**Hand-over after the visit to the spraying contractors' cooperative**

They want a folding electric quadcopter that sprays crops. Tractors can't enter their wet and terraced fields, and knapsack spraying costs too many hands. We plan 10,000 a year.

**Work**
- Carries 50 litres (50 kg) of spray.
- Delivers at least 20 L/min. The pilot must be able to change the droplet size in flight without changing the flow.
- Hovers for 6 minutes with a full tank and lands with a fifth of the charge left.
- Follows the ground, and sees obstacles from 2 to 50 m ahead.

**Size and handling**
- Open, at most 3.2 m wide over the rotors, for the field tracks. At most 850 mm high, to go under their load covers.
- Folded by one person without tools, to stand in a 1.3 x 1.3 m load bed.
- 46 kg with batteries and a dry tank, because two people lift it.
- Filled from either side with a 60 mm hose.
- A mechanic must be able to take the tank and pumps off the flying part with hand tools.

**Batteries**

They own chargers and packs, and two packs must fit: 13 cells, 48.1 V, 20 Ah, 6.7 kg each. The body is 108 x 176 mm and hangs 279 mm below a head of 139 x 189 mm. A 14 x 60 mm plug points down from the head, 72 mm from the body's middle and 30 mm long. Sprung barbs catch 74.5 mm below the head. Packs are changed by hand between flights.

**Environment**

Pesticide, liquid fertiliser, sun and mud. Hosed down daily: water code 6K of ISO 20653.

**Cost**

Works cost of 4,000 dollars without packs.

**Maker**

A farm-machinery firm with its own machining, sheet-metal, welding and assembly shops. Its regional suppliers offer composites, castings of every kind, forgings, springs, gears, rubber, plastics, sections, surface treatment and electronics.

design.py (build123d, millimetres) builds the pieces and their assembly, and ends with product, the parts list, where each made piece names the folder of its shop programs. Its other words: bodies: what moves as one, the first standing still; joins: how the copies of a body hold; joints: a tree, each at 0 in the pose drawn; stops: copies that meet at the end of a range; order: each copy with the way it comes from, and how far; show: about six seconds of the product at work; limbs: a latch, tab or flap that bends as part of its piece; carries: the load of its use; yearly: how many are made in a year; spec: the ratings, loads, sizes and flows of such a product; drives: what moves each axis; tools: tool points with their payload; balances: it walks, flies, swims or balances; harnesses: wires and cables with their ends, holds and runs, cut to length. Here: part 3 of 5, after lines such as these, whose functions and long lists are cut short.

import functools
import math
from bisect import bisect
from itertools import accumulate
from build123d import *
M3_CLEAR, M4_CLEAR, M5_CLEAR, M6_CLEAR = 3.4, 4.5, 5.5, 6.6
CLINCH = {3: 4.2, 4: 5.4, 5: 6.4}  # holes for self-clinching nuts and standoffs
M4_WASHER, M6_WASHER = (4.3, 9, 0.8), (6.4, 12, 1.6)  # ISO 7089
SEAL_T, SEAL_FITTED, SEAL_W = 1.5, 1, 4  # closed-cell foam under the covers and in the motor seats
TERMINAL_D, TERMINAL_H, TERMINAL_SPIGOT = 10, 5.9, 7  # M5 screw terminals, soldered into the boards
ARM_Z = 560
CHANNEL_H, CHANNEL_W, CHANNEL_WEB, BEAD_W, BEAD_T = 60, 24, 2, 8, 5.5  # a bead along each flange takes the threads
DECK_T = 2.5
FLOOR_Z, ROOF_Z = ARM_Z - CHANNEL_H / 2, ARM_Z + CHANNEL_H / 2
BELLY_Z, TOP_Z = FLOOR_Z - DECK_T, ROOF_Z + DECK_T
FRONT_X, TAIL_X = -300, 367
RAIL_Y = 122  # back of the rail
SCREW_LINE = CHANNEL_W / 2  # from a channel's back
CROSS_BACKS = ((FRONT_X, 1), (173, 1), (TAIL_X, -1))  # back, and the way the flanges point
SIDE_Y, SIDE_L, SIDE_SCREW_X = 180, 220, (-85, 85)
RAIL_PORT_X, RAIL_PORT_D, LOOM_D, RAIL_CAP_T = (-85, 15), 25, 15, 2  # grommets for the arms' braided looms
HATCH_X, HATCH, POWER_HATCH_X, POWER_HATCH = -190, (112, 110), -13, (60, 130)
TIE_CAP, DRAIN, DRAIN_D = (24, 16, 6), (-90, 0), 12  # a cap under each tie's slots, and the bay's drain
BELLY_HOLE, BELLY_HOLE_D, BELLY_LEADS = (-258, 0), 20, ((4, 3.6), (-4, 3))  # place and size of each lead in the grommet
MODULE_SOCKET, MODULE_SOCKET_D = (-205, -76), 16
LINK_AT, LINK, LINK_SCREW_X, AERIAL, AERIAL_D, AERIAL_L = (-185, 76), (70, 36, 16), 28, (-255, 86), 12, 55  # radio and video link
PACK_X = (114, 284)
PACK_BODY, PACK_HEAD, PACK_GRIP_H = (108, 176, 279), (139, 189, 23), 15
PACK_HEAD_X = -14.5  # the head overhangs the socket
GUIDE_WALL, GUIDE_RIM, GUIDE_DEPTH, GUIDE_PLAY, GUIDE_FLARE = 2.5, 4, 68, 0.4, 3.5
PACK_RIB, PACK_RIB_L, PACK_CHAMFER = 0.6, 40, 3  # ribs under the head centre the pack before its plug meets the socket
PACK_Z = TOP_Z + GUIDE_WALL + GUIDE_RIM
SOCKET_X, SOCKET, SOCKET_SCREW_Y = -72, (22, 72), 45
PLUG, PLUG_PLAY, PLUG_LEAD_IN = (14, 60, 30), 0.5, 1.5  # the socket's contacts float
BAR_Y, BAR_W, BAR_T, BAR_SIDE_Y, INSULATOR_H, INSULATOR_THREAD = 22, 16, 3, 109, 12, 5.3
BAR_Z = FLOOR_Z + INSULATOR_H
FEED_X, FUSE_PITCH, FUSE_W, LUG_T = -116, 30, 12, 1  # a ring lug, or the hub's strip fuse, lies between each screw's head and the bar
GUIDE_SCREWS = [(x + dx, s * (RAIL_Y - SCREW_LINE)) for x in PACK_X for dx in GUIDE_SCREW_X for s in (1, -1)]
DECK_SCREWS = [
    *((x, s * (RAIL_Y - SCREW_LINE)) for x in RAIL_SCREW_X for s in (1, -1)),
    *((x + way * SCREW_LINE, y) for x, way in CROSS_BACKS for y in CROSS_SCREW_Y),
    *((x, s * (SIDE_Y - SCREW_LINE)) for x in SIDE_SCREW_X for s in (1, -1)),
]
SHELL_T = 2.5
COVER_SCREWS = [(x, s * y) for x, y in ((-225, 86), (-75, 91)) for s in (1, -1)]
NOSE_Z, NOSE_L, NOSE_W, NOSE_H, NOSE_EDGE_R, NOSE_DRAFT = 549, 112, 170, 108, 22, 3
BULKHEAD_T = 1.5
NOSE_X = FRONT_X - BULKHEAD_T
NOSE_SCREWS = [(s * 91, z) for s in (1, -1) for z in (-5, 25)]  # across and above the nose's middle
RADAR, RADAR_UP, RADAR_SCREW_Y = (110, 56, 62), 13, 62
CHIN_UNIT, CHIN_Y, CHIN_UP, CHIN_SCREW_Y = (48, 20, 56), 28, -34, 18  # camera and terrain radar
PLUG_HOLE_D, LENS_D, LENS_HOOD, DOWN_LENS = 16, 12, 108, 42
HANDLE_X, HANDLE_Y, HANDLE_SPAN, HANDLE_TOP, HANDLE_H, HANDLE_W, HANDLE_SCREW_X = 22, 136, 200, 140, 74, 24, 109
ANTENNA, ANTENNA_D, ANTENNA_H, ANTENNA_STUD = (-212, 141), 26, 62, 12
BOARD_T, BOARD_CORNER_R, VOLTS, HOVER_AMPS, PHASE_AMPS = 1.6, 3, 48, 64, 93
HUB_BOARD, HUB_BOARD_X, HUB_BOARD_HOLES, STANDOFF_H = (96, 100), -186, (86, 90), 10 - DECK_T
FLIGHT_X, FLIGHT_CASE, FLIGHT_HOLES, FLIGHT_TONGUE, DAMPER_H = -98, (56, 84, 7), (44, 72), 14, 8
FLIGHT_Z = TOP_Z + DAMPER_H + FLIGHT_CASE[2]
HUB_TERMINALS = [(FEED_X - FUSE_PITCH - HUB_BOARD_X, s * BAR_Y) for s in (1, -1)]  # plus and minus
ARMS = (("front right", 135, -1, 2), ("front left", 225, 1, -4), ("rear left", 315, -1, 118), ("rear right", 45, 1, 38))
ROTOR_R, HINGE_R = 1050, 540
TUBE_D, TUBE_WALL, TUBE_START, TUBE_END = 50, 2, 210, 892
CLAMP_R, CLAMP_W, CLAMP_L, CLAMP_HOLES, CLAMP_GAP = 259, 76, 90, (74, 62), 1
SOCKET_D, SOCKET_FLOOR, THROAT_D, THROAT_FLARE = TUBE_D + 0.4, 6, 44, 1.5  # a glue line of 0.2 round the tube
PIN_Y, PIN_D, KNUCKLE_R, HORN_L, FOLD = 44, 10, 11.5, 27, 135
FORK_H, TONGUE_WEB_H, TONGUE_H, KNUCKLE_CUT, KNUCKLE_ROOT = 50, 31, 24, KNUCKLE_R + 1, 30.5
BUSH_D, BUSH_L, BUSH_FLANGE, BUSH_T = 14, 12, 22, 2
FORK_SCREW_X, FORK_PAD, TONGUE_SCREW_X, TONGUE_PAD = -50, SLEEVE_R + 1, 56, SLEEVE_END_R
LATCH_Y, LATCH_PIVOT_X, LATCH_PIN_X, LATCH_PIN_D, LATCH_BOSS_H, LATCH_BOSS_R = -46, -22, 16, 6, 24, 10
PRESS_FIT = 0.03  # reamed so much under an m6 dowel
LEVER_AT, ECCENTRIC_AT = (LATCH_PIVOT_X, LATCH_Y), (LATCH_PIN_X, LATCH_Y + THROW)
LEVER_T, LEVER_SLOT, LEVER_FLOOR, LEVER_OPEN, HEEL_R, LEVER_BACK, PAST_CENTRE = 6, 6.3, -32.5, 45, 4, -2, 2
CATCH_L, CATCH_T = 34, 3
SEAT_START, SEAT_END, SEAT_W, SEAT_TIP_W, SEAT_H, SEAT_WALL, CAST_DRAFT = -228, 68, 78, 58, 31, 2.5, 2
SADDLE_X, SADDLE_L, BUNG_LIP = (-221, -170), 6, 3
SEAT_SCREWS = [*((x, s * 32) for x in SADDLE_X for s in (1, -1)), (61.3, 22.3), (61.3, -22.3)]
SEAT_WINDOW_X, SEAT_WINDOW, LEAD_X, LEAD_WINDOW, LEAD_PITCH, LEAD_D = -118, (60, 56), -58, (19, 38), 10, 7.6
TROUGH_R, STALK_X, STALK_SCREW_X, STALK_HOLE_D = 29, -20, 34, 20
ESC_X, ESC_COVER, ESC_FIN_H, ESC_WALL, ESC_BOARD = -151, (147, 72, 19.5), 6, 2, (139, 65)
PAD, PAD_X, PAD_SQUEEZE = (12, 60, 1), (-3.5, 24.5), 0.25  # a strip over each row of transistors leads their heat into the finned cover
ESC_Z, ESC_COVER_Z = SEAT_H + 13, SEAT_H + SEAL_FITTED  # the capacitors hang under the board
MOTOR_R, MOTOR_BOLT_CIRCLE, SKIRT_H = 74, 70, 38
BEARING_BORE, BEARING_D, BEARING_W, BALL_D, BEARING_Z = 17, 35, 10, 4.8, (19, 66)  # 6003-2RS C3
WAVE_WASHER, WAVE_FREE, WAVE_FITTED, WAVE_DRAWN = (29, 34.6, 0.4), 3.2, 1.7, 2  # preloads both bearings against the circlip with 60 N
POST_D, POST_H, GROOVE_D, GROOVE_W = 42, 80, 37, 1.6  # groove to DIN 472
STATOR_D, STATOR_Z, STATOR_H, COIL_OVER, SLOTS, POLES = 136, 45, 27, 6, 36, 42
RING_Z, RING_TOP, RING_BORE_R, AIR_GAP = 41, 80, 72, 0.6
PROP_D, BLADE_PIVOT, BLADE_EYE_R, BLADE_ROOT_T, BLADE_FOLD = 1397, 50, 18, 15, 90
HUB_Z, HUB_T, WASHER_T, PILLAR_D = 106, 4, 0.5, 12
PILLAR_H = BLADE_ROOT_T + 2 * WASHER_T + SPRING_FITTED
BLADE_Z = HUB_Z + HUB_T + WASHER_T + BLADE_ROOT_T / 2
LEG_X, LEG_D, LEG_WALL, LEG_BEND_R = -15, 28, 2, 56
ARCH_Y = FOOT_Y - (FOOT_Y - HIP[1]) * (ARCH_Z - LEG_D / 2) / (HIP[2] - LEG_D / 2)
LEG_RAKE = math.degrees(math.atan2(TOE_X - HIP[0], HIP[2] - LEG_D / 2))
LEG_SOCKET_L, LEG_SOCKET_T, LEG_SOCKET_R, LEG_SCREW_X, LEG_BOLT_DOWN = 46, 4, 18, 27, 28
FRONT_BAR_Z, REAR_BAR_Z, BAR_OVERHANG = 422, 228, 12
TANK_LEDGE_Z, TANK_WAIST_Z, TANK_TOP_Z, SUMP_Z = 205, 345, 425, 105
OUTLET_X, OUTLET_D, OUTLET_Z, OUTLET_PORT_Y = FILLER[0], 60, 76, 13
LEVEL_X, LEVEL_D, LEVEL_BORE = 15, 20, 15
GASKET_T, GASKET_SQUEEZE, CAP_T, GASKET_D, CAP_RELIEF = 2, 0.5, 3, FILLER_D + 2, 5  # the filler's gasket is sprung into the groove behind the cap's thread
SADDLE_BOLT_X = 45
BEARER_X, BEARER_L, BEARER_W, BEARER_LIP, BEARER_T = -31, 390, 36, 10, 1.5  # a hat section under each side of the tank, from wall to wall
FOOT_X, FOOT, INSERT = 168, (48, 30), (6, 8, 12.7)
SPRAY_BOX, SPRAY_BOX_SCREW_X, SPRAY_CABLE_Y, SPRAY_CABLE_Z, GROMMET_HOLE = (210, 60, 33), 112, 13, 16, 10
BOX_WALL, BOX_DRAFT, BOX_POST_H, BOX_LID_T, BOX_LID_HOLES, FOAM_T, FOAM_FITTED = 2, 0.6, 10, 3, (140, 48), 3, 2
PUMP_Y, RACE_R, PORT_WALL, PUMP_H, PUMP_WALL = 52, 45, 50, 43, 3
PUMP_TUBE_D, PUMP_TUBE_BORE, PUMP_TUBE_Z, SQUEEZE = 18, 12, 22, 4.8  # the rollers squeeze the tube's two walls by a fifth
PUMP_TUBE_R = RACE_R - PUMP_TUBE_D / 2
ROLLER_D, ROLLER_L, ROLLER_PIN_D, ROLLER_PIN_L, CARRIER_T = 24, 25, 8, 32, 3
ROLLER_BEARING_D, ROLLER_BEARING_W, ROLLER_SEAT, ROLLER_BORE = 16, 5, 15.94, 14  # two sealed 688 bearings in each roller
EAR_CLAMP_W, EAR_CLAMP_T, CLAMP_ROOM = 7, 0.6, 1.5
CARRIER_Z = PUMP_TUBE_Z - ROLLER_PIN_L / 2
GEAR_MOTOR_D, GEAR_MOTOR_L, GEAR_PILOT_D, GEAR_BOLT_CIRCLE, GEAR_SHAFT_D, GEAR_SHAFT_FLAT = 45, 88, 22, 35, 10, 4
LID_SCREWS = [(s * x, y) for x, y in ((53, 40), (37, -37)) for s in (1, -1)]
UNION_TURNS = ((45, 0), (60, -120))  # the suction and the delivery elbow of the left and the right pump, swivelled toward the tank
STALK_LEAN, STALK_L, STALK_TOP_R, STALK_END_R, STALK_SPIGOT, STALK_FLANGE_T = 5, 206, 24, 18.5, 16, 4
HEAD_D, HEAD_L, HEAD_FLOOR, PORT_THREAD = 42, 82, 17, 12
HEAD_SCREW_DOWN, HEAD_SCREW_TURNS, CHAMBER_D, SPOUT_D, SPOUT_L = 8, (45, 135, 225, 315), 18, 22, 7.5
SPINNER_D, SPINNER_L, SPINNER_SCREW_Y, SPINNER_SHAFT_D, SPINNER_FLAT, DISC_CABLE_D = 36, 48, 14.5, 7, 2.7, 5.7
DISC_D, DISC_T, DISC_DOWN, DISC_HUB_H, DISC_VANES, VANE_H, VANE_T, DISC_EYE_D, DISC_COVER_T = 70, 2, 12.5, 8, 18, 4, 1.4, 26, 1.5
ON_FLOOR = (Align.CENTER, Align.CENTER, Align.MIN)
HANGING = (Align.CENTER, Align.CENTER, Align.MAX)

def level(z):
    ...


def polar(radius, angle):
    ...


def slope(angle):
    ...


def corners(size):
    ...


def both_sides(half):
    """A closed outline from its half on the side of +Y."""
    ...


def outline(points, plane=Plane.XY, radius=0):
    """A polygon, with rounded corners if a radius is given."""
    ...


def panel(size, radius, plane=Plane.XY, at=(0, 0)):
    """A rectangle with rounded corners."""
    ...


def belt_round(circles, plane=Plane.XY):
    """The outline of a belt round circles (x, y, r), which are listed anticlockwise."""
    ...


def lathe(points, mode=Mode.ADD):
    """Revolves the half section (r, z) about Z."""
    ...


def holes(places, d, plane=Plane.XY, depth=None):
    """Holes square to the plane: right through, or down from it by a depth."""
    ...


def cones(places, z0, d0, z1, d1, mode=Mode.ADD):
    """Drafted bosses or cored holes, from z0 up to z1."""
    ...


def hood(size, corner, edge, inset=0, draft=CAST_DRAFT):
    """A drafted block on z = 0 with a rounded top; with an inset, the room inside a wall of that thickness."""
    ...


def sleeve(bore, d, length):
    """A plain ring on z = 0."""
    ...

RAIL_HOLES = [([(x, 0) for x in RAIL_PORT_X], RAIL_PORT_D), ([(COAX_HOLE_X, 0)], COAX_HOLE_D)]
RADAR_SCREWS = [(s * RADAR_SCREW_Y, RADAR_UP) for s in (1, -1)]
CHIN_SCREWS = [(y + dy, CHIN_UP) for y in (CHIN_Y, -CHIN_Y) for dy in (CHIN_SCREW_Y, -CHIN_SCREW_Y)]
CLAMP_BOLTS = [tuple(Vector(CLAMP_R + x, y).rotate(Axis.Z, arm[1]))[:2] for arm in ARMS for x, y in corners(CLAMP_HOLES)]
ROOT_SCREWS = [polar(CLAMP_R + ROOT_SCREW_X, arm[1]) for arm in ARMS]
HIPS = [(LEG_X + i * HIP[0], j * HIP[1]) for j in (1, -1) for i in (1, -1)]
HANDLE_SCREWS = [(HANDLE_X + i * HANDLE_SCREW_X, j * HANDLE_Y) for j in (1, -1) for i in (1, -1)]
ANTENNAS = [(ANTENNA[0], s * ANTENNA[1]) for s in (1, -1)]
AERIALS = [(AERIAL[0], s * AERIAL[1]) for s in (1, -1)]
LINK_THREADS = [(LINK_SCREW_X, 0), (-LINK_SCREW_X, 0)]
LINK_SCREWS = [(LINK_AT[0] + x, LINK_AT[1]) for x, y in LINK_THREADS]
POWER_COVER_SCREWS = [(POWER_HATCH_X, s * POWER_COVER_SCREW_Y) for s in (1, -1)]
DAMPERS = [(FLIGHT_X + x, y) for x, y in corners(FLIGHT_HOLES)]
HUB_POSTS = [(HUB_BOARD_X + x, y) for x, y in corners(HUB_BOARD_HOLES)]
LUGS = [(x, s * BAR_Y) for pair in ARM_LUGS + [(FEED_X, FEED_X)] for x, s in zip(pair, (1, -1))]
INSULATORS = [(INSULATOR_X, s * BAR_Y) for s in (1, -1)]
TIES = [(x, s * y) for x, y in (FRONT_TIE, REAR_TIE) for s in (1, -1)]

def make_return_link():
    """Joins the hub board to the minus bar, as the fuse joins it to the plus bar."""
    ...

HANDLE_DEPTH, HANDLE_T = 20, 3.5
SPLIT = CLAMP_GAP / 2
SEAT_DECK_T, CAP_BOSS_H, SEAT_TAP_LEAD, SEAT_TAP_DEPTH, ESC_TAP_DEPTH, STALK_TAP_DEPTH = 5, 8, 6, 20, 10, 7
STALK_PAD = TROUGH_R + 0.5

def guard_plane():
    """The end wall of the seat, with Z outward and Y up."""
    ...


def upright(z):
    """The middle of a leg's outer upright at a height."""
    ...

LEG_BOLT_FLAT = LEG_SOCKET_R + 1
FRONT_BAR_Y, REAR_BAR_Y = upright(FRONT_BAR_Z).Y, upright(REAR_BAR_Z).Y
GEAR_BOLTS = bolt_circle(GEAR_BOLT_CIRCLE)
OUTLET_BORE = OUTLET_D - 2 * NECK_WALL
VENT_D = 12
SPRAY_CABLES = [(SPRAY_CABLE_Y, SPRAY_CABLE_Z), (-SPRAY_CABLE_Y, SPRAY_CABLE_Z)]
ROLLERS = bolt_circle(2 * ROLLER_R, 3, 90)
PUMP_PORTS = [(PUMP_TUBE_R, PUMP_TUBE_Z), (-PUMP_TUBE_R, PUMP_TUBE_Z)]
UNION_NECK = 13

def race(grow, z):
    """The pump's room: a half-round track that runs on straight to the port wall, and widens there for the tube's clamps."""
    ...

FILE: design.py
def make_pump_housing():
    with BuildPart() as part:
        extrude(race(PUMP_WALL, 0), PUMP_H, taper=-0.6)
        cones(LID_SCREWS, 0, 9, PUMP_H, 9.9)
        extrude(race(-0.2, PUMP_WALL), PUMP_H, taper=-0.6, mode=Mode.SUBTRACT)
        for x, z in PUMP_PORTS:
            extrude(belt_round([(x, z, UNION_NECK / 2), (x, PUMP_H, UNION_NECK / 2 + 0.4)], Plane.XZ.offset(2 - PORT_WALL)), -8, mode=Mode.SUBTRACT)
        cones(LID_SCREWS, PUMP_H - 14, 2.6, PUMP_H, 2.9, Mode.SUBTRACT)
        cones(LID_SCREWS, 0, 5, PUMP_H - 17, 4.4, Mode.SUBTRACT)
        holes([(0, 0)], GEAR_PILOT_D + 0.2)
        holes(GEAR_BOLTS, M4_CLEAR)
    return part.part


def make_pump_lid():
    """Drawn upside down; two tongues hold the unions in their notches."""
    with BuildPart() as part:
        with BuildSketch():
            add(race(PUMP_WALL + 0.4, 0))
            with Locations(*LID_SCREWS):
                Circle(6)
        extrude(amount=PUMP_WALL)
        for x, z in PUMP_PORTS:
            extrude(panel((UNION_NECK - 0.6, 2.6), 1, level(PUMP_WALL), (x, PORT_WALL + 1.7)), PUMP_H - z - UNION_NECK / 2, taper=1)
        holes(LID_SCREWS, 4)
    return part.part


def d_section(d, flat):
    """A round with one flat, at that distance toward +X."""
    with BuildSketch() as sketch:
        Circle(d / 2)
        with Locations((flat + d / 2, 0)):
            Rectangle(d, d, mode=Mode.SUBTRACT)
    return sketch.sketch


def carrier_blank():
    return belt_round([(x, y, 8.5) for x, y in ROLLERS])


def carrier_bore():
    return d_section(GEAR_SHAFT_D + 0.1, GEAR_SHAFT_FLAT + 0.05)


def make_carrier_plate():
    with BuildPart() as part:
        extrude(carrier_blank(), CARRIER_T)
        extrude(carrier_bore(), CARRIER_T, mode=Mode.SUBTRACT)
        holes(ROLLERS, ROLLER_PIN_D - PRESS_FIT)
    return part.part


def make_pump_roller():
    with BuildPart() as part:
        Cylinder(ROLLER_D / 2, ROLLER_L, align=ON_FLOOR)
        chamfer(part.edges().filter_by(GeomType.CIRCLE), 0.5)
        holes([(0, 0)], ROLLER_BORE)
        for z in (ROLLER_BEARING_W, ROLLER_L):
            holes([(0, 0)], ROLLER_SEAT, level(z), ROLLER_BEARING_W)
    return part.part


# ---------------------------------------------------------------- atomizer; Z points down the stalk

SPINNER_SCREWS = [(0, SPINNER_SCREW_Y), (0, -SPINNER_SCREW_Y)]
PORT_FACE = Plane((-HEAD_D / 2, 0, HEAD_L - HEAD_FLOOR / 2), x_dir=(0, 0, -1), z_dir=(-1, 0, 0))


def stalk_seat():
    """The face of the stalk's flange, which leans the stalk outward."""
    return Plane.XY.rotated((0, -STALK_LEAN, 0))


def stalk_flange(inset):
    ear, middle = 8 - inset, STALK_TOP_R + 2 - inset
    return belt_round([(STALK_SCREW_X, 0, ear), (0, 0, middle), (-STALK_SCREW_X, 0, ear), (0, 0, middle)], stalk_seat())


def head_screw_faces(z):
    """Where the heads of the four screws lie whose tips pin the atomizer to its stalk."""
    return [Plane((*polar(HEAD_D / 2, turn), z + HEAD_SCREW_DOWN), x_dir=(0, 0, 1), z_dir=(*polar(1, turn), 0)) for turn in HEAD_SCREW_TURNS]


def stalk_moulding():
    spigot = SPINNER_D / 2 - 0.05
    end = spigot - STALK_SPIGOT * slope(0.6)
    with BuildPart() as part:
        lathe([(0, -3), (STALK_TOP_R, -3), (STALK_END_R, STALK_L), (spigot, STALK_L), (end, STALK_L + STALK_SPIGOT), (0, STALK_L + STALK_SPIGOT)])
        split(bisect_by=stalk_seat().offset(1))
        loft([stalk_flange(0), Pos(0, 0, STALK_FLANGE_T / stalk_seat().z_dir.Z) * stalk_flange(0.1)], ruled=True)
        cones([(0, 0)], -4, 2 * (STALK_TOP_R - SHELL_T), STALK_L + STALK_SPIGOT, 2 * (end - SHELL_T), Mode.SUBTRACT)
    return part.part


def make_stalk():
    with BuildPart() as part:
        add(stalk_moulding())
        holes([(STALK_SCREW_X, 0), (-STALK_SCREW_X, 0)], M5_CLEAR, stalk_seat().offset(5), 6)
        for face in head_screw_faces(STALK_L):
            holes([(0, 0)], 3.1, face, 12)
    return part.part


def make_atomizer_head():
    """An aluminium cup in which the motor sits in heat paste. The liquid cools it on its way from the side port, round the shaft, into the disc's eye."""
    floor, tip = HEAD_L - HEAD_FLOOR, HEAD_L + SPOUT_L
    with BuildPart() as part:
        lathe([(SPINNER_D / 2, 0), (HEAD_D / 2, 0), (HEAD_D / 2, HEAD_L - 1), (HEAD_D / 2 - 1, HEAD_L), (SPOUT_D / 2, HEAD_L), (SPOUT_D / 2, tip), (CHAMBER_D / 2, tip), (CHAMBER_D / 2, floor), (SPINNER_D / 2, floor)])
        holes(SPINNER_SCREWS, M3_CLEAR)
        holes([(0, 0)], PORT_THREAD, PORT_FACE, HEAD_D / 2)
        for face in head_screw_faces(0):
            holes([(0, 0)], 3, face, 9)
    return part.part


def make_atomizer_disc():
    """Radial vanes bring the liquid up to the rim's speed; Z points up."""
    with BuildPart() as vane:
        extrude(outline(both_sides([(DISC_EYE_D / 2 + 0.5, VANE_T / 2), (DISC_D / 2 - 0.7, VANE_T / 2)]), level(DISC_T)), VANE_H, taper=2)
    with BuildPart() as part:
        lathe([(0, 0), (DISC_D / 2, 0), (DISC_D / 2 - 0.2, DISC_T), (6.5, DISC_T), (6, DISC_HUB_H), (0, DISC_HUB_H)])
        with PolarLocations(0, DISC_VANES):
            add(vane.part)
        extrude(d_section(SPINNER_SHAFT_D + 0.05, SPINNER_FLAT + 0.03), DISC_HUB_H, mode=Mode.SUBTRACT)
    return part.part


def make_disc_cover():
    """Welded on the vanes, between whose inner ends its lip centres it."""
    eye, lip = DISC_EYE_D / 2 - 1, DISC_EYE_D / 2 + 0.5
    with BuildPart() as part:
        lathe([(eye, 0), (eye + 0.1, -1), (lip - 0.1, -1), (lip, 0), (DISC_D / 2, 0), (DISC_D / 2 - 0.05, DISC_COVER_T), (eye + 0.1, DISC_COVER_T)])
    return part.part


# ---------------------------------------------------------------- standard parts

CAP_HEADS = {3: (5.5, 2.5), 4: (7, 3), 5: (8.5, 4), 6: (10, 5)}  # ISO 4762: head, key
BUTTON_HEADS = {3: (5.7, 2), 4: (7.6, 2.5), 5: (9.5, 3), 6: (10.5, 4)}  # ISO 7380: head, key
LOCK_NUTS = {5: (8, 4.7, 6.2), 6: (10, 5.2, 7), 8: (13, 6.8, 9.2), 12: (18, 10.8, 14.4)}  # ISO 7040: flats, hexagon, height


def hexagon(flats, z):
    with BuildSketch(level(z)) as sketch:
        RegularPolygon(flats / 2, 6, major_radius=False)
    return sketch.sketch


@functools.cache
def cap_screw(d, length):
    head, key = CAP_HEADS[d]
    with BuildPart() as part:
        lathe([(0, -length), (0.4 * d, -length), (d / 2, 0.1 * d - length), (d / 2, 0), (head / 2, 0), (head / 2, 0.9 * d), (0.45 * head, d), (0, d)])
        extrude(hexagon(key, d), -0.55 * d, mode=Mode.SUBTRACT)
    return part.part


@functools.cache
def button_screw(d, length):
    head, key = BUTTON_HEADS[d]
    with BuildPart() as part:
        lathe([(0, -length), (0.4 * d, -length), (d / 2, 0.1 * d - length), (d / 2, 0), (head / 2, 0), (head / 2, 0.08 * d), (0.42 * head, 0.3 * d), (0.24 * head, 0.55 * d), (0, 0.55 * d)])
        extrude(hexagon(key, 0.55 * d), -0.4 * d, mode=Mode.SUBTRACT)
    return part.part


@functools.cache
def tapping_screw(length, d=3.5):
    with BuildPart() as part:
        lathe([(0, -length), (0.1 * d, -length), (d / 2, 0.8 * d - length), (d / 2, 0), (0.95 * d, 0), (0.95 * d, 0.48 * d), (0.64 * d, 0.83 * d), (0, 0.83 * d)])
        extrude(hexagon(0.7 * d, 0.83 * d), -0.45 * d, mode=Mode.SUBTRACT)
    return part.part


@functools.cache
def lock_nut(d):
    flats, high, top = LOCK_NUTS[d]
    with BuildPart() as part:
        extrude(hexagon(flats, 0), high)
        cones([(0, 0)], high, 0.94 * flats, top, 0.8 * flats)
        holes([(0, 0)], d)
    return part.part


def shoulder_screw(length):
    """ISO 7379, 10 mm on M8; the shoulder ends at z = 0."""
    with BuildPart() as part:
        lathe([(0, -13), (3.3, -13), (4, -12.3), (4, -2.8), (3.1, -2.8), (3.1, 0), (PIN_D / 2 - 0.02, 0), (PIN_D / 2 - 0.02, length), (8, length), (8, length + 6.3), (7.3, length + 7), (0, length + 7)])
        extrude(hexagon(5, length + 7), -4.2, mode=Mode.SUBTRACT)
    return part.part


def dowel(d, length):
    with BuildPart() as part:
        Cylinder(d / 2, length, align=ON_FLOOR)
        chamfer(part.edges().filter_by(GeomType.CIRCLE), 0.4)
    return part.part


def make_bush():
    """The flange lies on z = 0."""
    with BuildPart() as part:
        lathe([(PIN_D / 2 + 0.02, BUSH_T), (BUSH_FLANGE / 2, BUSH_T), (BUSH_FLANGE / 2, 0), (BUSH_D / 2, 0), (BUSH_D / 2, BUSH_T - BUSH_L), (PIN_D / 2 + 0.02, BUSH_T - BUSH_L)])
    return part.part


def make_circlip():
    with BuildPart() as part:
        with BuildSketch():
            Circle(GROOVE_D / 2)
            Circle(GROOVE_D / 2 - 3.2, mode=Mode.SUBTRACT)
            with Locations(polar(15.6, 24), polar(15.6, -24)):
                Circle(2.7)
                Circle(1.1, mode=Mode.SUBTRACT)
            Polygon((0, 0), polar(30, -17), polar(30, 17), align=None, mode=Mode.SUBTRACT)
        extrude(amount=1.5)
    return part.part


def disc_spring(bore, d, t, height):
    """With its rim on z = 0."""
    with BuildPart() as part:
        lathe([(d / 2, 0), (d / 2, t), (bore / 2, height), (bore / 2, height - t)])
    return part.part


def bearing_ring(bore, d, play, mode):
    """The balls, drawn as one ring with the outer race, run in the inner ring's groove."""
    with BuildPart() as part:
        add(sleeve(bore, d, BEARING_W))
        with Locations((0, 0, BEARING_W / 2)):
            Torus((BEARING_BORE + BEARING_D) / 4, BALL_D / 2 + play, mode=mode)
    return part.part


def make_wave_washer():
    """Three waves, drawn pressed down but for a few tenths."""
    bore, d, t = WAVE_WASHER
    rims = [Edge.make_spline([(*polar(across / 2, a), (WAVE_DRAWN - t) * polar(1, 1.5 * a)[0] ** 2) for a in range(0, 360, 10)], periodic=True) for across in (bore, d)]
    with BuildPart() as part:
        extrude(Face.make_surface_from_curves(*rims), t, dir=(0, 0, 1))
    return part.part


def clinch_nut(d):
    body, high = {3: (6.3, 1.5), 4: (7.9, 2), 5: (8.7, 2)}[d]
    with BuildPart() as part:
        lathe([(d / 2, -0.9), (CLINCH[d] / 2, -0.9), (CLINCH[d] / 2, 0), (body / 2, 0), (body / 2, high), (d / 2, high)])
    return part.part


def grommet(hole, bore, wall, lip=2):
    """For a wall from z = 0 up."""
    with BuildPart() as part:
        lathe([(bore / 2, -2), (hole / 2 + lip, -2), (hole / 2 + lip, 0), (hole / 2, 0), (hole / 2, wall), (hole / 2 + 2, wall), (hole / 2 + 2, wall + 2), (bore / 2, wall + 2)])
    return part.part


def make_belly_grommet():
    with BuildPart() as part:
        add(grommet(BELLY_HOLE_D, 0, DECK_T))
        for y, d in BELLY_LEADS:
            holes([(0, y)], d)
    return part.part


def make_drain_valve():
    """Its lips, drawn as a closed cone, let water out and shut against a jet; the wall starts at z = 0."""
    r = DRAIN_D / 2
    with BuildPart() as part:
        lathe([(r - 1.5, DECK_T + 0.8), (r + 2, DECK_T + 0.8), (r + 2, DECK_T), (r, DECK_T), (r, 0), (r + 1.5, 0), (r + 1.5, -1.5), (r - 0.2, -3), (1.5, -14), (0, -14), (0, -12), (r - 1.5, -3)])
    return part.part


def make_lead_grommet():
    """Seals the window round the motor's three leads; the wall starts at z = 0."""
    with BuildPart() as part:
        for z, high, grow in ((-1, 1, 0.6), (0, SEAT_WALL, 0), (SEAT_WALL, 1, 1.5)):
            extrude(panel([side + 2 * grow for side in LEAD_WINDOW], 6 + grow, level(z)), high)
        holes([(0, s * LEAD_PITCH) for s in (1, 0, -1)], LEAD_D)
    return part.part


def make_tube_bung():
    """Closes the arm tube round the cables; its lip lies on z = 0."""
    inner, bore = TUBE_D / 2 - TUBE_WALL, LOOM_D / 2
    with BuildPart() as part:
        lathe([(bore, BUNG_LIP), (TUBE_D / 2 + 0.7, BUNG_LIP), (TUBE_D / 2 + 0.7, 0), (inner + 0.4, 0), (inner + 0.4, -6), (inner - 0.5, -8), (inner - 2, -8), (inner - 2, 1), (bore + 2, 1), (bore + 2, -6), (bore, -6)])
    return part.part


def cap_plug(bore):
    """Shuts the seat cap's hole, round a cable if it has a bore; its lip lies on z = 0."""
    r = STALK_HOLE_D / 2
    with BuildPart() as part:
        lathe([(bore / 2, 1.5), (r + 2.5, 1.5), (r + 2.5, 0), (r + 0.4, 0), (r + 0.4, -4), (r - 0.5, -5), (bore / 2, -5)])
    return part.part


def make_terminal():
    """Its shoulder lies on the board at z = 0."""
    with BuildPart() as part:
        lathe([(2.5, -BOARD_T), (TERMINAL_SPIGOT / 2, -BOARD_T), (TERMINAL_SPIGOT / 2, 0), (TERMINAL_D / 2, 0), (TERMINAL_D / 2, TERMINAL_H), (2.5, TERMINAL_H)])
    return part.part


# ---------------------------------------------------------------- bought units


def make_stator():
    """Laminations with 36 wound teeth on a spoked carrier."""
    yoke = 50
    with BuildPart() as part:
        with BuildSketch():
            Circle(yoke)
            Circle(yoke - 7, mode=Mode.SUBTRACT)
            with PolarLocations(33, 6):
                Rectangle(24, 4)
            Circle(POST_D / 2 + 3)
            Circle(POST_D / 2 + 0.02, mode=Mode.SUBTRACT)
            with PolarLocations((yoke + STATOR_D / 2) / 2 - 0.6, SLOTS):
                Rectangle(STATOR_D / 2 - yoke + 1, 6)
        extrude(amount=STATOR_H)
        with BuildSketch(level(-COIL_OVER)):
            with PolarLocations(-LEAD_X, SLOTS):
                Rectangle(14, 8.4)
        extrude(amount=STATOR_H + 2 * COIL_OVER)
    return part.part


def make_magnet_ring():
    inner = STATOR_D / 2 + AIR_GAP
    with BuildPart() as part:
        lathe([(RING_BORE_R, RING_Z), (MOTOR_R, RING_Z), (MOTOR_R, RING_TOP), (RING_BORE_R, RING_TOP)])
        with BuildSketch(level(STATOR_Z)):
            with PolarLocations(inner + 2, POLES):
                Rectangle(4, 8.5)
        extrude(amount=STATOR_H)
    return part.part


def make_battery():
    """A ribbed case under a head with grip, button and plug; z = 0 under the head. Two sprung barbs catch under the guide."""
    # The barbs, which draw in when the grip is lifted, and the plug's two contacts are drawn as one with the case
    catch = -(GUIDE_DEPTH + GUIDE_WALL + GUIDE_RIM)
    with BuildPart() as part:
        extrude(panel(PACK_HEAD, 12, at=(PACK_HEAD_X, 0)), PACK_HEAD[2])
        fillet(part.edges().group_by(Axis.Z)[-1], 6)
        extrude(panel((64, 110), 10, level(PACK_HEAD[2])), -16, mode=Mode.SUBTRACT)
        top = PACK_HEAD[2] + PACK_GRIP_H
        extrude(outline([(y, z) for z, y in both_sides([(top, 52), (PACK_HEAD[2] - 4, 74), (PACK_HEAD[2] - 4, 56), (top - 9, 46)])], Plane.YZ, 2), 12, both=True)
        cones([(SOCKET_X + 10, 0)], PACK_HEAD[2], 18, PACK_HEAD[2] + 1.5, 16)
        extrude(panel(PACK_BODY, 8), -PACK_BODY[2])
        chamfer(part.edges().group_by(Axis.Z)[0], PACK_CHAMFER)
        for plane, across, along in ((Plane.XZ, *PACK_BODY[:2]), (Plane.YZ, *PACK_BODY[1::-1])):
            rib = [(y, z) for z, y in both_sides([(0, across / 2 + PACK_RIB), (-PACK_RIB_L, across / 2 + PACK_RIB), (-PACK_RIB_L - 10, across / 2 - PACK_RIB)])]
            for s in (1, -1):
                extrude(outline(rib, plane.offset(s * along / 3)), 3, both=True)
        with BuildSketch(level(catch - 25)):
            with GridLocations(PACK_BODY[0], 20, 2, 8):
                Rectangle(6, 9)
            with GridLocations(20, PACK_BODY[1], 4, 2):
                Rectangle(9, 6)
        extrude(amount=-PACK_BODY[2] - catch + 45, mode=Mode.SUBTRACT)
        for s in (1, -1):
            side = s * PACK_BODY[1] / 2
            extrude(outline([(side, catch), (side + s * (GUIDE_PLAY + 0.7), catch), (side, catch - 10)], Plane.YZ), 20, both=True)
        extrude(panel(PLUG, 2, at=(SOCKET_X, 0)), -PLUG[2])
        chamfer(part.edges(Select.LAST).group_by(Axis.Z)[0], PLUG_LEAD_IN)
    return part.part


SOCKET_H = TOP_Z - BAR_Z - BAR_T


def make_battery_socket():
    """Hangs under the guide's flange, with two tapped posts below."""
    mouth = [side + 2 * PLUG_PLAY for side in PLUG]
    with BuildPart() as part:
        extrude(panel(SOCKET, 4), 4 - SOCKET_H)
        extrude(panel((12, 2 * SOCKET_SCREW_Y + 12), 5), -8)
        with Locations((0, BAR_Y, -SOCKET_H), (0, -BAR_Y, -SOCKET_H)):
            Cylinder(BAR_W / 2 - 0.5, 4, align=ON_FLOOR)
        extrude(panel(mouth, 2.5), GUIDE_WALL + GUIDE_RIM - PLUG[2], mode=Mode.SUBTRACT)
        extrude(panel(mouth, 2.5, level(-PLUG_LEAD_IN)), PLUG_LEAD_IN, taper=-45, mode=Mode.SUBTRACT)
        holes([(0, SOCKET_SCREW_Y), (0, -SOCKET_SCREW_Y)], 4)
        holes([(0, BAR_Y), (0, -BAR_Y)], 6, level(12 - SOCKET_H), 12)
    return part.part


def make_insulator():
    with BuildPart() as part:
        extrude(hexagon(13, 0), INSULATOR_H)
        for z in (INSULATOR_THREAD, INSULATOR_H):
            holes([(0, 0)], 4, level(z), INSULATOR_THREAD)
    return part.part


def make_damper():
    with BuildPart() as part:
        lathe([(0, -5), (1.5, -5), (1.5, 0), (5, 0), (5, DAMPER_H), (1.5, DAMPER_H), (1.5, 2.5), (0, 2.5)])
    return part.part


def make_antenna():
    with BuildPart() as part:
        lathe([(0, -12), (ANTENNA_STUD / 2, -12), (ANTENNA_STUD / 2, 0), (ANTENNA_D / 2 + 4, 0), (ANTENNA_D / 2 + 4, 14), (ANTENNA_D / 2 + 1, 22), (ANTENNA_D / 2 - 1, ANTENNA_H), (0, ANTENNA_H)])
        fillet(part.edges().sort_by(Axis.Z)[-1], 6)
    return part.part

def make_aerial():
    with BuildPart() as part:
        lathe([(0, -10), (ANTENNA_STUD / 2, -10), (ANTENNA_STUD / 2, 0), (AERIAL_D / 2 + 3, 0), (AERIAL_D / 2 + 3, 5), (AERIAL_D / 2, 9), (AERIAL_D / 2 - 1, AERIAL_L), (0, AERIAL_L)])
        fillet(part.edges().sort_by(Axis.Z)[-1], 3)
    return part.part


def make_radio_link():
    with BuildPart() as part:
        add(hood(LINK, 4, 1.5))
        holes(LINK_THREADS, 3, level(7), 7)
    return part.part


def make_feed_fuse():
    with BuildPart() as part:
        add(make_return_link())
        extrude(panel((13, FUSE_W + 1), 1, level(LUG_T / 2)), 4, both=True)
    return part.part


def panel_nut(d, flats, high):
    with BuildPart() as part:
        extrude(hexagon(flats, 0), high)
        holes([(0, 0)], d)
    return part.part


def make_radar():
    with BuildPart() as part:
        add(hood(RADAR, 12, 10, draft=3))
        extrude(panel((2 * RADAR_SCREW_Y + 12, 16), 5), 3)
        holes([(RADAR_SCREW_Y, 0), (-RADAR_SCREW_Y, 0)], M4_CLEAR)
        Cylinder(5, 6, align=HANGING)
    return part.part


def chin_unit():
    extrude(panel(CHIN_UNIT, 6), CHIN_UNIT[2])
    Cylinder(4, 3, align=HANGING)
    holes([(CHIN_SCREW_Y, 0), (-CHIN_SCREW_Y, 0)], 3, level(8), 8)


def make_camera():
    """One lens looks ahead and one down."""
    with BuildPart() as part:
        chin_unit()
        cones([(0, 0)], CHIN_UNIT[2], LENS_D + 2, LENS_HOOD - 2, LENS_D)
        with Locations(Plane.XZ.offset(CHIN_UNIT[1] / 2)), Locations((0, DOWN_LENS)):
            Cylinder(LENS_D / 2, 4, align=ON_FLOOR)
    return part.part


def make_terrain_radar():
    with BuildPart() as part:
        chin_unit()
    return part.part


def make_module_socket():
    """Its flange bears on z = 0 and its mouth is at -Z."""
    with BuildPart() as part:
        extrude(hexagon(19, 0), -3)
        Cylinder(MODULE_SOCKET_D / 2, 10, align=ON_FLOOR)
        Cylinder(6, 12, align=HANGING)
    return part.part


def make_level_sensor():
    """A float on a stem, under a head whose barbed neck is pushed through a grommet."""
    reach, neck = TANK_TOP_Z - SUMP_Z - 20, LEVEL_BORE / 2 + 0.5
    with BuildPart() as part:
        lathe([(0, -reach), (4, -reach), (4, 10 - reach), (7, 12 - reach), (7, 50 - reach), (4, 52 - reach), (4, -14), (7, -12), (neck + 0.4, -6.5), (neck, -6.5), (neck, 0), (18, 0), (18, 14), (0, 16)])
    return part.part


def make_strainer():
    """A mesh cone on a rubber rim, which seals the sump's cap."""
    with BuildPart() as part:
        rim = GASKET_T + GASKET_SQUEEZE
        lathe([(OUTLET_D / 2 - 2, 0), (OUTLET_D / 2 - 2, rim), (OUTLET_BORE / 2 - 1, rim), (14, 55), (0, 55), (0, 54), (13, 54), (OUTLET_BORE / 2 - 2, 0)])
        with BuildSketch(level(24)):
            with PolarLocations(17, 12):
                Rectangle(12, 2)
        extrude(amount=26, mode=Mode.SUBTRACT)
    return part.part


def make_vent():
    with BuildPart() as part:
        lathe([(3, -CAP_T - 3), (VENT_D / 2 - 0.5, -CAP_T - 3), (VENT_D / 2 + 1, -CAP_T), (VENT_D / 2 + 0.4, -CAP_T), (VENT_D / 2 + 0.4, 0), (11, 0), (10, 4), (3, 4)])
    return part.part


ELBOW_RISE, ELBOW_REACH = 13, 22


def elbow_branch():
    """A push-in mouth toward +X."""
    with Locations(Plane.YZ), Locations((0, ELBOW_RISE)):
        Cylinder(8, ELBOW_REACH, align=ON_FLOOR)
        Cylinder(4, ELBOW_REACH, align=ON_FLOOR, mode=Mode.SUBTRACT)


def make_sump_elbow():
    with BuildPart() as part:
        lathe([(0, -8), (PORT_THREAD / 2, -8), (PORT_THREAD / 2, 0), (8.5, 0), (8.5, ELBOW_REACH), (0, ELBOW_REACH)])
        elbow_branch()
        holes([(0, 0)], 8.6, level(ELBOW_RISE + 5), 40)
    return part.part


UNION_SEAT, UNION_GRIP, UNION_FLANGE = PORT_WALL + 3.35, 3.5, 2
PUMP_TUBE_END = UNION_SEAT - UNION_GRIP - UNION_FLANGE


def make_pump_union():
    """A swivel elbow with a groove for the pump's wall and a barb for its tube."""
    back = -UNION_GRIP - UNION_FLANGE
    with BuildPart() as part:
        lathe([(0, back - 14), (5.6, back - 14), (PUMP_TUBE_BORE / 2 + 0.8, back - 10), (PUMP_TUBE_BORE / 2 + 0.3, back - 10), (PUMP_TUBE_BORE / 2 + 0.3, back), (8.5, back), (8.5, -UNION_GRIP), (UNION_NECK / 2 - 0.05, -UNION_GRIP), (UNION_NECK / 2 - 0.05, 0), (8.5, 0), (8.5, ELBOW_REACH), (0, ELBOW_REACH)])
        elbow_branch()
        holes([(0, 0)], 8.6, level(ELBOW_RISE + 5), 40)
    return part.part


def make_ear_clamp():
    """Drawn crimped: it squeezes the tube's wall behind the barb."""
    bore = PUMP_TUBE_D - 0.6
    with BuildPart() as part:
        with BuildSketch():
            for grow, mode in ((EAR_CLAMP_T, Mode.ADD), (0, Mode.SUBTRACT)):
                Circle(bore / 2 + grow, mode=mode)
                with Locations((0, bore / 2 + 1)):
                    RectangleRounded(3 + 2 * grow, 4 + 2 * grow, 0.8 + grow, mode=mode)
        extrude(amount=EAR_CLAMP_W)
    return part.part


def make_pump_tube():
    # Drawn round all along, though the rollers pinch it shut
    with BuildPart() as part:
        with BuildLine() as path:
            Line((PUMP_TUBE_R, PUMP_TUBE_END), (PUMP_TUBE_R, 0))
            CenterArc((0, 0), PUMP_TUBE_R, 0, -180)
            Line((-PUMP_TUBE_R, 0), (-PUMP_TUBE_R, PUMP_TUBE_END))
        with BuildSketch(Plane.XZ.offset(-PUMP_TUBE_END)):
            with Locations((PUMP_TUBE_R, 0)):
                Circle(PUMP_TUBE_D / 2)
                Circle(PUMP_TUBE_BORE / 2, mode=Mode.SUBTRACT)
        sweep(path=path.wire())
    return part.part


def make_pump_motor():
    with BuildPart() as part:
        lathe([(0, -GEAR_MOTOR_L), (GEAR_MOTOR_D / 2 - 1.5, -GEAR_MOTOR_L), (GEAR_MOTOR_D / 2 - 1.5, -32), (GEAR_MOTOR_D / 2, -32), (GEAR_MOTOR_D / 2, 0), (GEAR_PILOT_D / 2, 0), (GEAR_PILOT_D / 2, 4.5), (6.03, 4.5), (6.03, -20), (0, -20)])
        holes(GEAR_BOLTS, 4, depth=10)
    return part.part


def make_pump_shaft():
    shoulder = CARRIER_Z + CHANNEL_WEB
    with BuildPart() as part:
        lathe([(0, -19.9), (6, -19.9), (6, shoulder), (0, shoulder)])
        extrude(Pos(0, 0, shoulder) * d_section(GEAR_SHAFT_D, GEAR_SHAFT_FLAT), ROLLER_PIN_L)
        holes([(0, 0)], 4, level(shoulder + ROLLER_PIN_L), 10)
    return part.part


def make_atomizer_motor():
    with BuildPart() as part:
        lathe([(0, -SPINNER_L), (SPINNER_D / 2 - 0.03, -SPINNER_L), (SPINNER_D / 2 - 0.03, 0), (CHAMBER_D / 2 - 0.03, 0), (CHAMBER_D / 2 - 0.03, 2), (4.53, 2), (4.53, -30), (0, -30)])
        holes(SPINNER_SCREWS, 3, depth=9)
    return part.part


DISC_SEAT = HEAD_FLOOR + DISC_DOWN


def make_atomizer_shaft():
    with BuildPart() as part:
        lathe([(0, -29.9), (4.5, -29.9), (4.5, DISC_SEAT - DISC_HUB_H), (2.5, DISC_SEAT - DISC_HUB_H), (2.5, DISC_SEAT + 8), (0, DISC_SEAT + 8)])
        extrude(Pos(0, 0, DISC_SEAT - DISC_HUB_H) * d_section(SPINNER_SHAFT_D, SPINNER_FLAT), DISC_HUB_H - 1.5)
    return part.part


def make_valve():
    """An elbow whose diaphragm, under the cap, shuts the port when the pump stops."""
    with BuildPart() as part:
        add(make_sump_elbow())
        cones([(0, 0)], ELBOW_REACH, 23, ELBOW_REACH + 6, 22)
    return part.part


def make_thermal_pad():
    with BuildPart() as part:
        extrude(panel(PAD, 2), PAD[2] + PAD_SQUEEZE)
    return part.part


# ---------------------------------------------------------------- where each copy sits

FLIP = Rot(180, 0, 0)
HOME = Location()


def spots(places, z, frame=HOME, turn=HOME):
    return [frame * Pos(x, y, z) * turn for x, y in places]


def on_each(frames, places=((0, 0),), z=0, turn=HOME):
    return [at for frame in frames for at in spots(places, z, frame, turn)]


def bar_face(z, way):
    """The back of a cross bar, against the legs' uprights; Z points out of it."""
    out, middle = Vector(way * math.cos(math.radians(LEG_RAKE)), 0, math.sin(math.radians(LEG_RAKE))), upright(z)
    return Plane(Vector(LEG_X + way * middle.X, 0, z) - out * (LEG_D / 2), x_dir=(0, way, 0), z_dir=out).location


ARM_AT = [Pos(0, 0, ARM_Z) * Rot(0, 0, bearing) for name, bearing, side, angle in ARMS]
RAIL_AT = [Pos(0, -RAIL_Y, ARM_Z), Pos(0, RAIL_Y, ARM_Z) * FLIP]
HUB_BOARD_AT = Pos(HUB_BOARD_X, 0, FLOOR_Z + STANDOFF_H)
HINGE_AT = on_each(ARM_AT, [(HINGE_R, 0)], turn=FLIP)
PIN_AT = on_each(HINGE_AT, [(0, PIN_Y)])
SEAT_AT = [at * Pos(ROTOR_R, 0, 0) for at in ARM_AT]
ESC_AT = [at * Pos(ESC_X, 0, 0) for at in SEAT_AT]
GUARD_AT = [at * guard_plane().location for at in SEAT_AT]
MOTOR_AT = [at * Pos(0, 0, SEAT_H) for at in SEAT_AT]
ROTOR_AT = [at * Rot(0, 0, arm[3] - arm[1]) for at, arm in zip(MOTOR_AT, ARMS)]
BLADE_AT = [[at * Rot(0, 0, turn) * Pos(BLADE_PIVOT, 0, BLADE_Z) for turn in (0, 180)] for at in ROTOR_AT]
CCW_AT, CW_AT = ([at for pair, arm in zip(BLADE_AT, ARMS) if arm[2] == sense for at in pair] for sense in (1, -1))
CAP_PAD_AT = [at * FLIP * Pos(STALK_X, 0, STALK_PAD) for at in SEAT_AT]
STALK_PAD_AT = CAP_PAD_AT[2:]
STALK_AT = [at * Rot(0, STALK_LEAN, 0) for at in STALK_PAD_AT]
HEAD_AT = on_each(STALK_AT, z=STALK_L)
HEAD_SCREW_AT = [at * face.location for at in HEAD_AT for face in head_screw_faces(0)]
NOSE_AT = Plane((NOSE_X, 0, NOSE_Z), x_dir=(0, -1, 0), z_dir=(-1, 0, 0)).location
FRONT_BAR_AT, REAR_BAR_AT = bar_face(FRONT_BAR_Z, -1), bar_face(REAR_BAR_Z, 1)
PUMP_AT = [REAR_BAR_AT * Pos(s * PUMP_Y, 0, 0) * Rot(0, 0, -90 * s) for s in (-1, 1)]
ROLLER_AT = on_each(PUMP_AT, ROLLERS, PUMP_TUBE_Z - ROLLER_L / 2)
ROLLER_BEARING_AT = [at * end for at in ROLLER_AT for end in (Pos(0, 0, ROLLER_BEARING_W) * FLIP, Pos(0, 0, ROLLER_L - ROLLER_BEARING_W))]
# Both gear motors turn one way only, counterclockwise as seen from the lid, so each pump draws at its port on -X: the left one below, the right one above.
UNION_AT = [[at * Plane((up * PUMP_TUBE_R, UNION_SEAT, PUMP_TUBE_Z), x_dir=(up * x, 0, -z), z_dir=(0, 1, 0)).location for up, (x, z) in ((-1, polar(1, suction)), (1, polar(1, delivery)))]
            for at, (suction, delivery) in zip(PUMP_AT, UNION_TURNS)]
SUMP_AT = Pos(OUTLET_X, 0, OUTLET_Z - GASKET_T) * FLIP
INSULATOR_SEAT_AT = spots(INSULATORS, BELLY_Z, turn=FLIP) + spots(INSULATORS, BAR_Z + BAR_T)
PACKS = [(x, 0) for x in PACK_X]
ARCH_BOLTS = [(LEG_X + x, y) for x, y in corners((2 * SADDLE_BOLT_X, 2 * ARCH_Y))]
FEET = [(BEARER_X + x, y) for x, y in corners((2 * FOOT_X, 2 * ARCH_Y))]
LEG_BOLT_AT = [Pos(x, y, BELLY_Z - LEG_BOLT_DOWN) * Rot(-math.copysign(90, y), 0, 0) for x, y in HIPS]
LEG_BOLT_SEAT = LEG_BOLT_FLAT - (LEG_BOLT_DOWN - LEG_SOCKET_T - 4) * slope(0.6)
BAR_BOLT_AT = [frame * Pos(s * y, 0, 0) for frame, y in ((FRONT_BAR_AT, FRONT_BAR_Y), (REAR_BAR_AT, REAR_BAR_Y)) for s in (1, -1)]
GROMMET_AT = [FRONT_BAR_AT * Plane((s * (SPRAY_BOX[0] / 2 - BOX_WALL - z * slope(BOX_DRAFT)), y, z), z_dir=(s, 0, 0)).location for s in (1, -1) for y, z in SPRAY_CABLES]
BOX_LID_AT = FRONT_BAR_AT * Pos(0, 0, SPRAY_BOX[2] + FOAM_FITTED + BOX_LID_T)
HUB_TOP = HUB_Z + 2 * HUB_T + PILLAR_H
BACK_TO_FACE = Rot(-90, 0, 0)

PLACES = {
    "Bottom deck": [Pos(0, 0, BELLY_Z)],
    "Top deck": [Pos(0, 0, ROOF_Z)],
    "Rail": RAIL_AT,
    "Rail cap": [Pos(x - way * RAIL_CAP_T, s * (RAIL_Y - SCREW_LINE), ARM_Z) * Rot(0, 90 * way, 0) for x, way in ((FRONT_X, 1), (TAIL_X, -1)) for s in (1, -1)],
    "Rail grommet": on_each(RAIL_AT, RAIL_HOLES[0][0], turn=BACK_TO_FACE),
    "Coax grommet": on_each(RAIL_AT, RAIL_HOLES[1][0], turn=BACK_TO_FACE),
    "Front member": [Pos(FRONT_X, 0, ARM_Z) * Rot(0, 0, -90)],
    "Cross member": [Pos(x, 0, ARM_Z) * Rot(0, 0, -90 * way) for x, way in CROSS_BACKS[1:]],
    "Side member": [Pos(0, -SIDE_Y, ARM_Z), Pos(0, SIDE_Y, ARM_Z) * FLIP],
    "Deck screw": spots(DECK_SCREWS, TOP_Z),
    "Belly screw": spots(DECK_SCREWS + GUIDE_SCREWS, BELLY_Z, turn=FLIP),
    "Arm clamp": [at for turn in (FLIP, HOME) for at in on_each(ARM_AT, [(CLAMP_R, 0)], turn=turn)],
    "Clamp bolt": spots(CLAMP_BOLTS, TOP_Z),
    "Clamp nut": spots(CLAMP_BOLTS, BELLY_Z, turn=FLIP),
    "Root screw": spots(ROOT_SCREWS, TOP_Z) + spots(ROOT_SCREWS, BELLY_Z, turn=FLIP),
    "Battery guide": spots(PACKS, TOP_Z),
    "Guide seal": spots(PACKS, BELLY_Z, turn=FLIP),
    "Guide screw": spots(GUIDE_SCREWS, TOP_Z + GUIDE_WALL),
    "Battery": spots(PACKS, PACK_Z),
    "Battery socket": spots(PACKS, TOP_Z, Pos(SOCKET_X, 0, 0)),
    "Socket screw": on_each(spots(PACKS, TOP_Z), [(SOCKET_X, SOCKET_SCREW_Y), (SOCKET_X, -SOCKET_SCREW_Y)], GUIDE_WALL),
    "Copper bar": [Pos(0, 0, BAR_Z), Pos(0, 0, BAR_Z + BAR_T) * FLIP],
    "Post screw": on_each(spots(PACKS, BAR_Z), [(SOCKET_X, BAR_Y), (SOCKET_X, -BAR_Y)], turn=FLIP),
    "Insulator": spots(INSULATORS, FLOOR_Z),
    "Insulator washer": INSULATOR_SEAT_AT,
    "Insulator screw": on_each(INSULATOR_SEAT_AT, z=M4_WASHER[2]),
    "Lug nut": spots(LUGS, BAR_Z, turn=FLIP),
    "Lug screw": spots(LUGS, BAR_Z + BAR_T + LUG_T),
    "Hub board": [HUB_BOARD_AT],
    "Hub terminal": spots(HUB_TERMINALS, BOARD_T, HUB_BOARD_AT),
    "Feed fuse": [Pos(FEED_X - FUSE_PITCH / 2, BAR_Y, BAR_Z + BAR_T)],
    "Return link": [Pos(FEED_X - FUSE_PITCH / 2, -BAR_Y, BAR_Z + BAR_T)],
    "Feed screw": spots(HUB_TERMINALS, BOARD_T + TERMINAL_H + LUG_T, HUB_BOARD_AT),
    "Standoff": spots(HUB_POSTS, BELLY_Z),
    "Board screw": spots(HUB_POSTS, FLOOR_Z + STANDOFF_H + BOARD_T),
    "Belly grommet": spots([BELLY_HOLE], BELLY_Z),
    "Drain valve": spots([DRAIN], BELLY_Z),
    "Tie cap": spots(TIES, BELLY_Z, turn=FLIP),
    "Module socket": spots([MODULE_SOCKET], BELLY_Z),
    "Module socket nut": spots([MODULE_SOCKET], FLOOR_Z),
    "Radio link": spots([LINK_AT], FLOOR_Z),
    "Link screw": spots(LINK_SCREWS, BELLY_Z, turn=FLIP),
    "Aerial": spots(AERIALS, BELLY_Z, turn=FLIP),
    "Aerial nut": spots(AERIALS, FLOOR_Z),
    "Damper": spots(DAMPERS, TOP_Z),
    "Damper nut": spots(DAMPERS, ROOF_Z, turn=FLIP),
    "Flight case": [Pos(FLIGHT_X, 0, FLIGHT_Z) * FLIP, Pos(FLIGHT_X, 0, FLIGHT_Z + BOARD_T)],
    "Flight board": [Pos(FLIGHT_X, 0, FLIGHT_Z)],
    "Flight screw": spots(DAMPERS, FLIGHT_Z + BOARD_T + FLIGHT_CASE[2]),
    "Antenna": spots(ANTENNAS, TOP_Z),
    "Antenna nut": spots(ANTENNAS, ROOF_Z, turn=FLIP),
    "Handle": spots([(HANDLE_X, HANDLE_Y), (HANDLE_X, -HANDLE_Y)], TOP_Z),
    "Handle screw": spots(HANDLE_SCREWS, TOP_Z + HANDLE_T),
    "Handle nut": spots(HANDLE_SCREWS, ROOF_Z, turn=FLIP),
    "Top gasket": [Pos(0, 0, TOP_Z)],
    "Power gasket": [Pos(POWER_HATCH_X, 0, TOP_Z)],
    "Top cover": [Pos(0, 0, TOP_Z + SEAL_FITTED)],
    "Power cover": [Pos(POWER_HATCH_X, 0, TOP_Z + SEAL_FITTED)],
    "Cover screw": spots(COVER_SCREWS + POWER_COVER_SCREWS, TOP_Z + SEAL_FITTED + SHELL_T),
    "Cover nut": spots(COVER_SCREWS + POWER_COVER_SCREWS, ROOF_Z, turn=FLIP),
    "Bulkhead": [NOSE_AT * Pos(0, 0, -BULKHEAD_T)],
    "Nose": [NOSE_AT],
    "Nose screw": spots(NOSE_SCREWS, SHELL_T, NOSE_AT),
    "Nose nut": spots(NOSE_SCREWS + RADAR_SCREWS, -BULKHEAD_T - CHANNEL_WEB, NOSE_AT, FLIP),
    "Radar": spots([(0, RADAR_UP)], 0, NOSE_AT),
    "Radar screw": spots(RADAR_SCREWS, 3, NOSE_AT),
    "Camera": spots([(CHIN_Y, CHIN_UP)], 0, NOSE_AT),
    "Terrain radar": spots([(-CHIN_Y, CHIN_UP)], 0, NOSE_AT),
    "Sensor screw": spots(CHIN_SCREWS, -BULKHEAD_T, NOSE_AT, FLIP),
    "Inner tube": on_each(ARM_AT, [(TUBE_START, 0)]),
    "Outer tube": on_each(ARM_AT, [(HINGE_R + SOCKET_FLOOR, 0)]),
    "Hinge fork": HINGE_AT,
    "Hinge tongue": HINGE_AT,
    "Fork screw": [at * turn * Pos(FORK_SCREW_X, 0, FORK_PAD) for at in HINGE_AT for turn in (HOME, FLIP)],
    "Tongue screw": [at * turn * Pos(TONGUE_SCREW_X, 0, TONGUE_PAD + CATCH_T) for at in HINGE_AT for turn in (HOME, FLIP)],
    "Hinge bush": [at * turn * Pos(0, 0, TONGUE_H / 2) for at in PIN_AT for turn in (HOME, FLIP)],
    "Hinge spring": [at * turn * Pos(0, 0, TONGUE_H / 2 + BUSH_T) for at in PIN_AT for turn in (HOME, FLIP)],  # their cones lead the fork's cheeks on
    "Hinge pin": on_each(PIN_AT, z=FORK_H / 2, turn=FLIP),
    "Hinge nut": on_each(PIN_AT, z=FORK_H / 2),
    "Latch lever": on_each(HINGE_AT, [LEVER_AT], -LEVER_T / 2),
    "Lever pin": on_each(HINGE_AT, [LEVER_AT], -LATCH_BOSS_H / 2),
    "Latch pin": on_each(HINGE_AT, [ECCENTRIC_AT]),
    "Latch roller": on_each(HINGE_AT, [(LATCH_PIN_X, LATCH_Y)], -LEVER_T / 2),
    "Latch washer": on_each(HINGE_AT, [ECCENTRIC_AT], -LATCH_BOSS_H / 2, FLIP),
    "Latch nut": on_each(HINGE_AT, [ECCENTRIC_AT], -LATCH_BOSS_H / 2 - M6_WASHER[2], FLIP),
    "Catch": on_each(HINGE_AT, [(TONGUE_SCREW_X, 0)], turn=Rot(0, -90, 0)),
    "Tube bung": on_each(ARM_AT, [(TUBE_END, 0)], turn=Rot(0, 90, 0)),
    "Root bung": on_each(ARM_AT, [(TUBE_START, 0)], turn=Rot(0, -90, 0)),
    "Motor seat": SEAT_AT,
    "Seat gasket": on_each(SEAT_AT, z=-SPLIT),
    "Seat cap": on_each(SEAT_AT, turn=FLIP),
    "Cap plug": CAP_PAD_AT[:2],
    "Cap grommet": STALK_PAD_AT,
    "Seat screw": on_each(SEAT_AT, SEAT_SCREWS, -SPLIT - CAP_BOSS_H, FLIP),
    "Lead grommet": on_each(SEAT_AT, [(LEAD_X, 0)], SEAT_H - SEAT_WALL),
    "Thermal pad": on_each(ESC_AT, [(x, 0) for x in PAD_X], ESC_Z + BOARD_T),
    "Controller board": on_each(ESC_AT, z=ESC_Z),
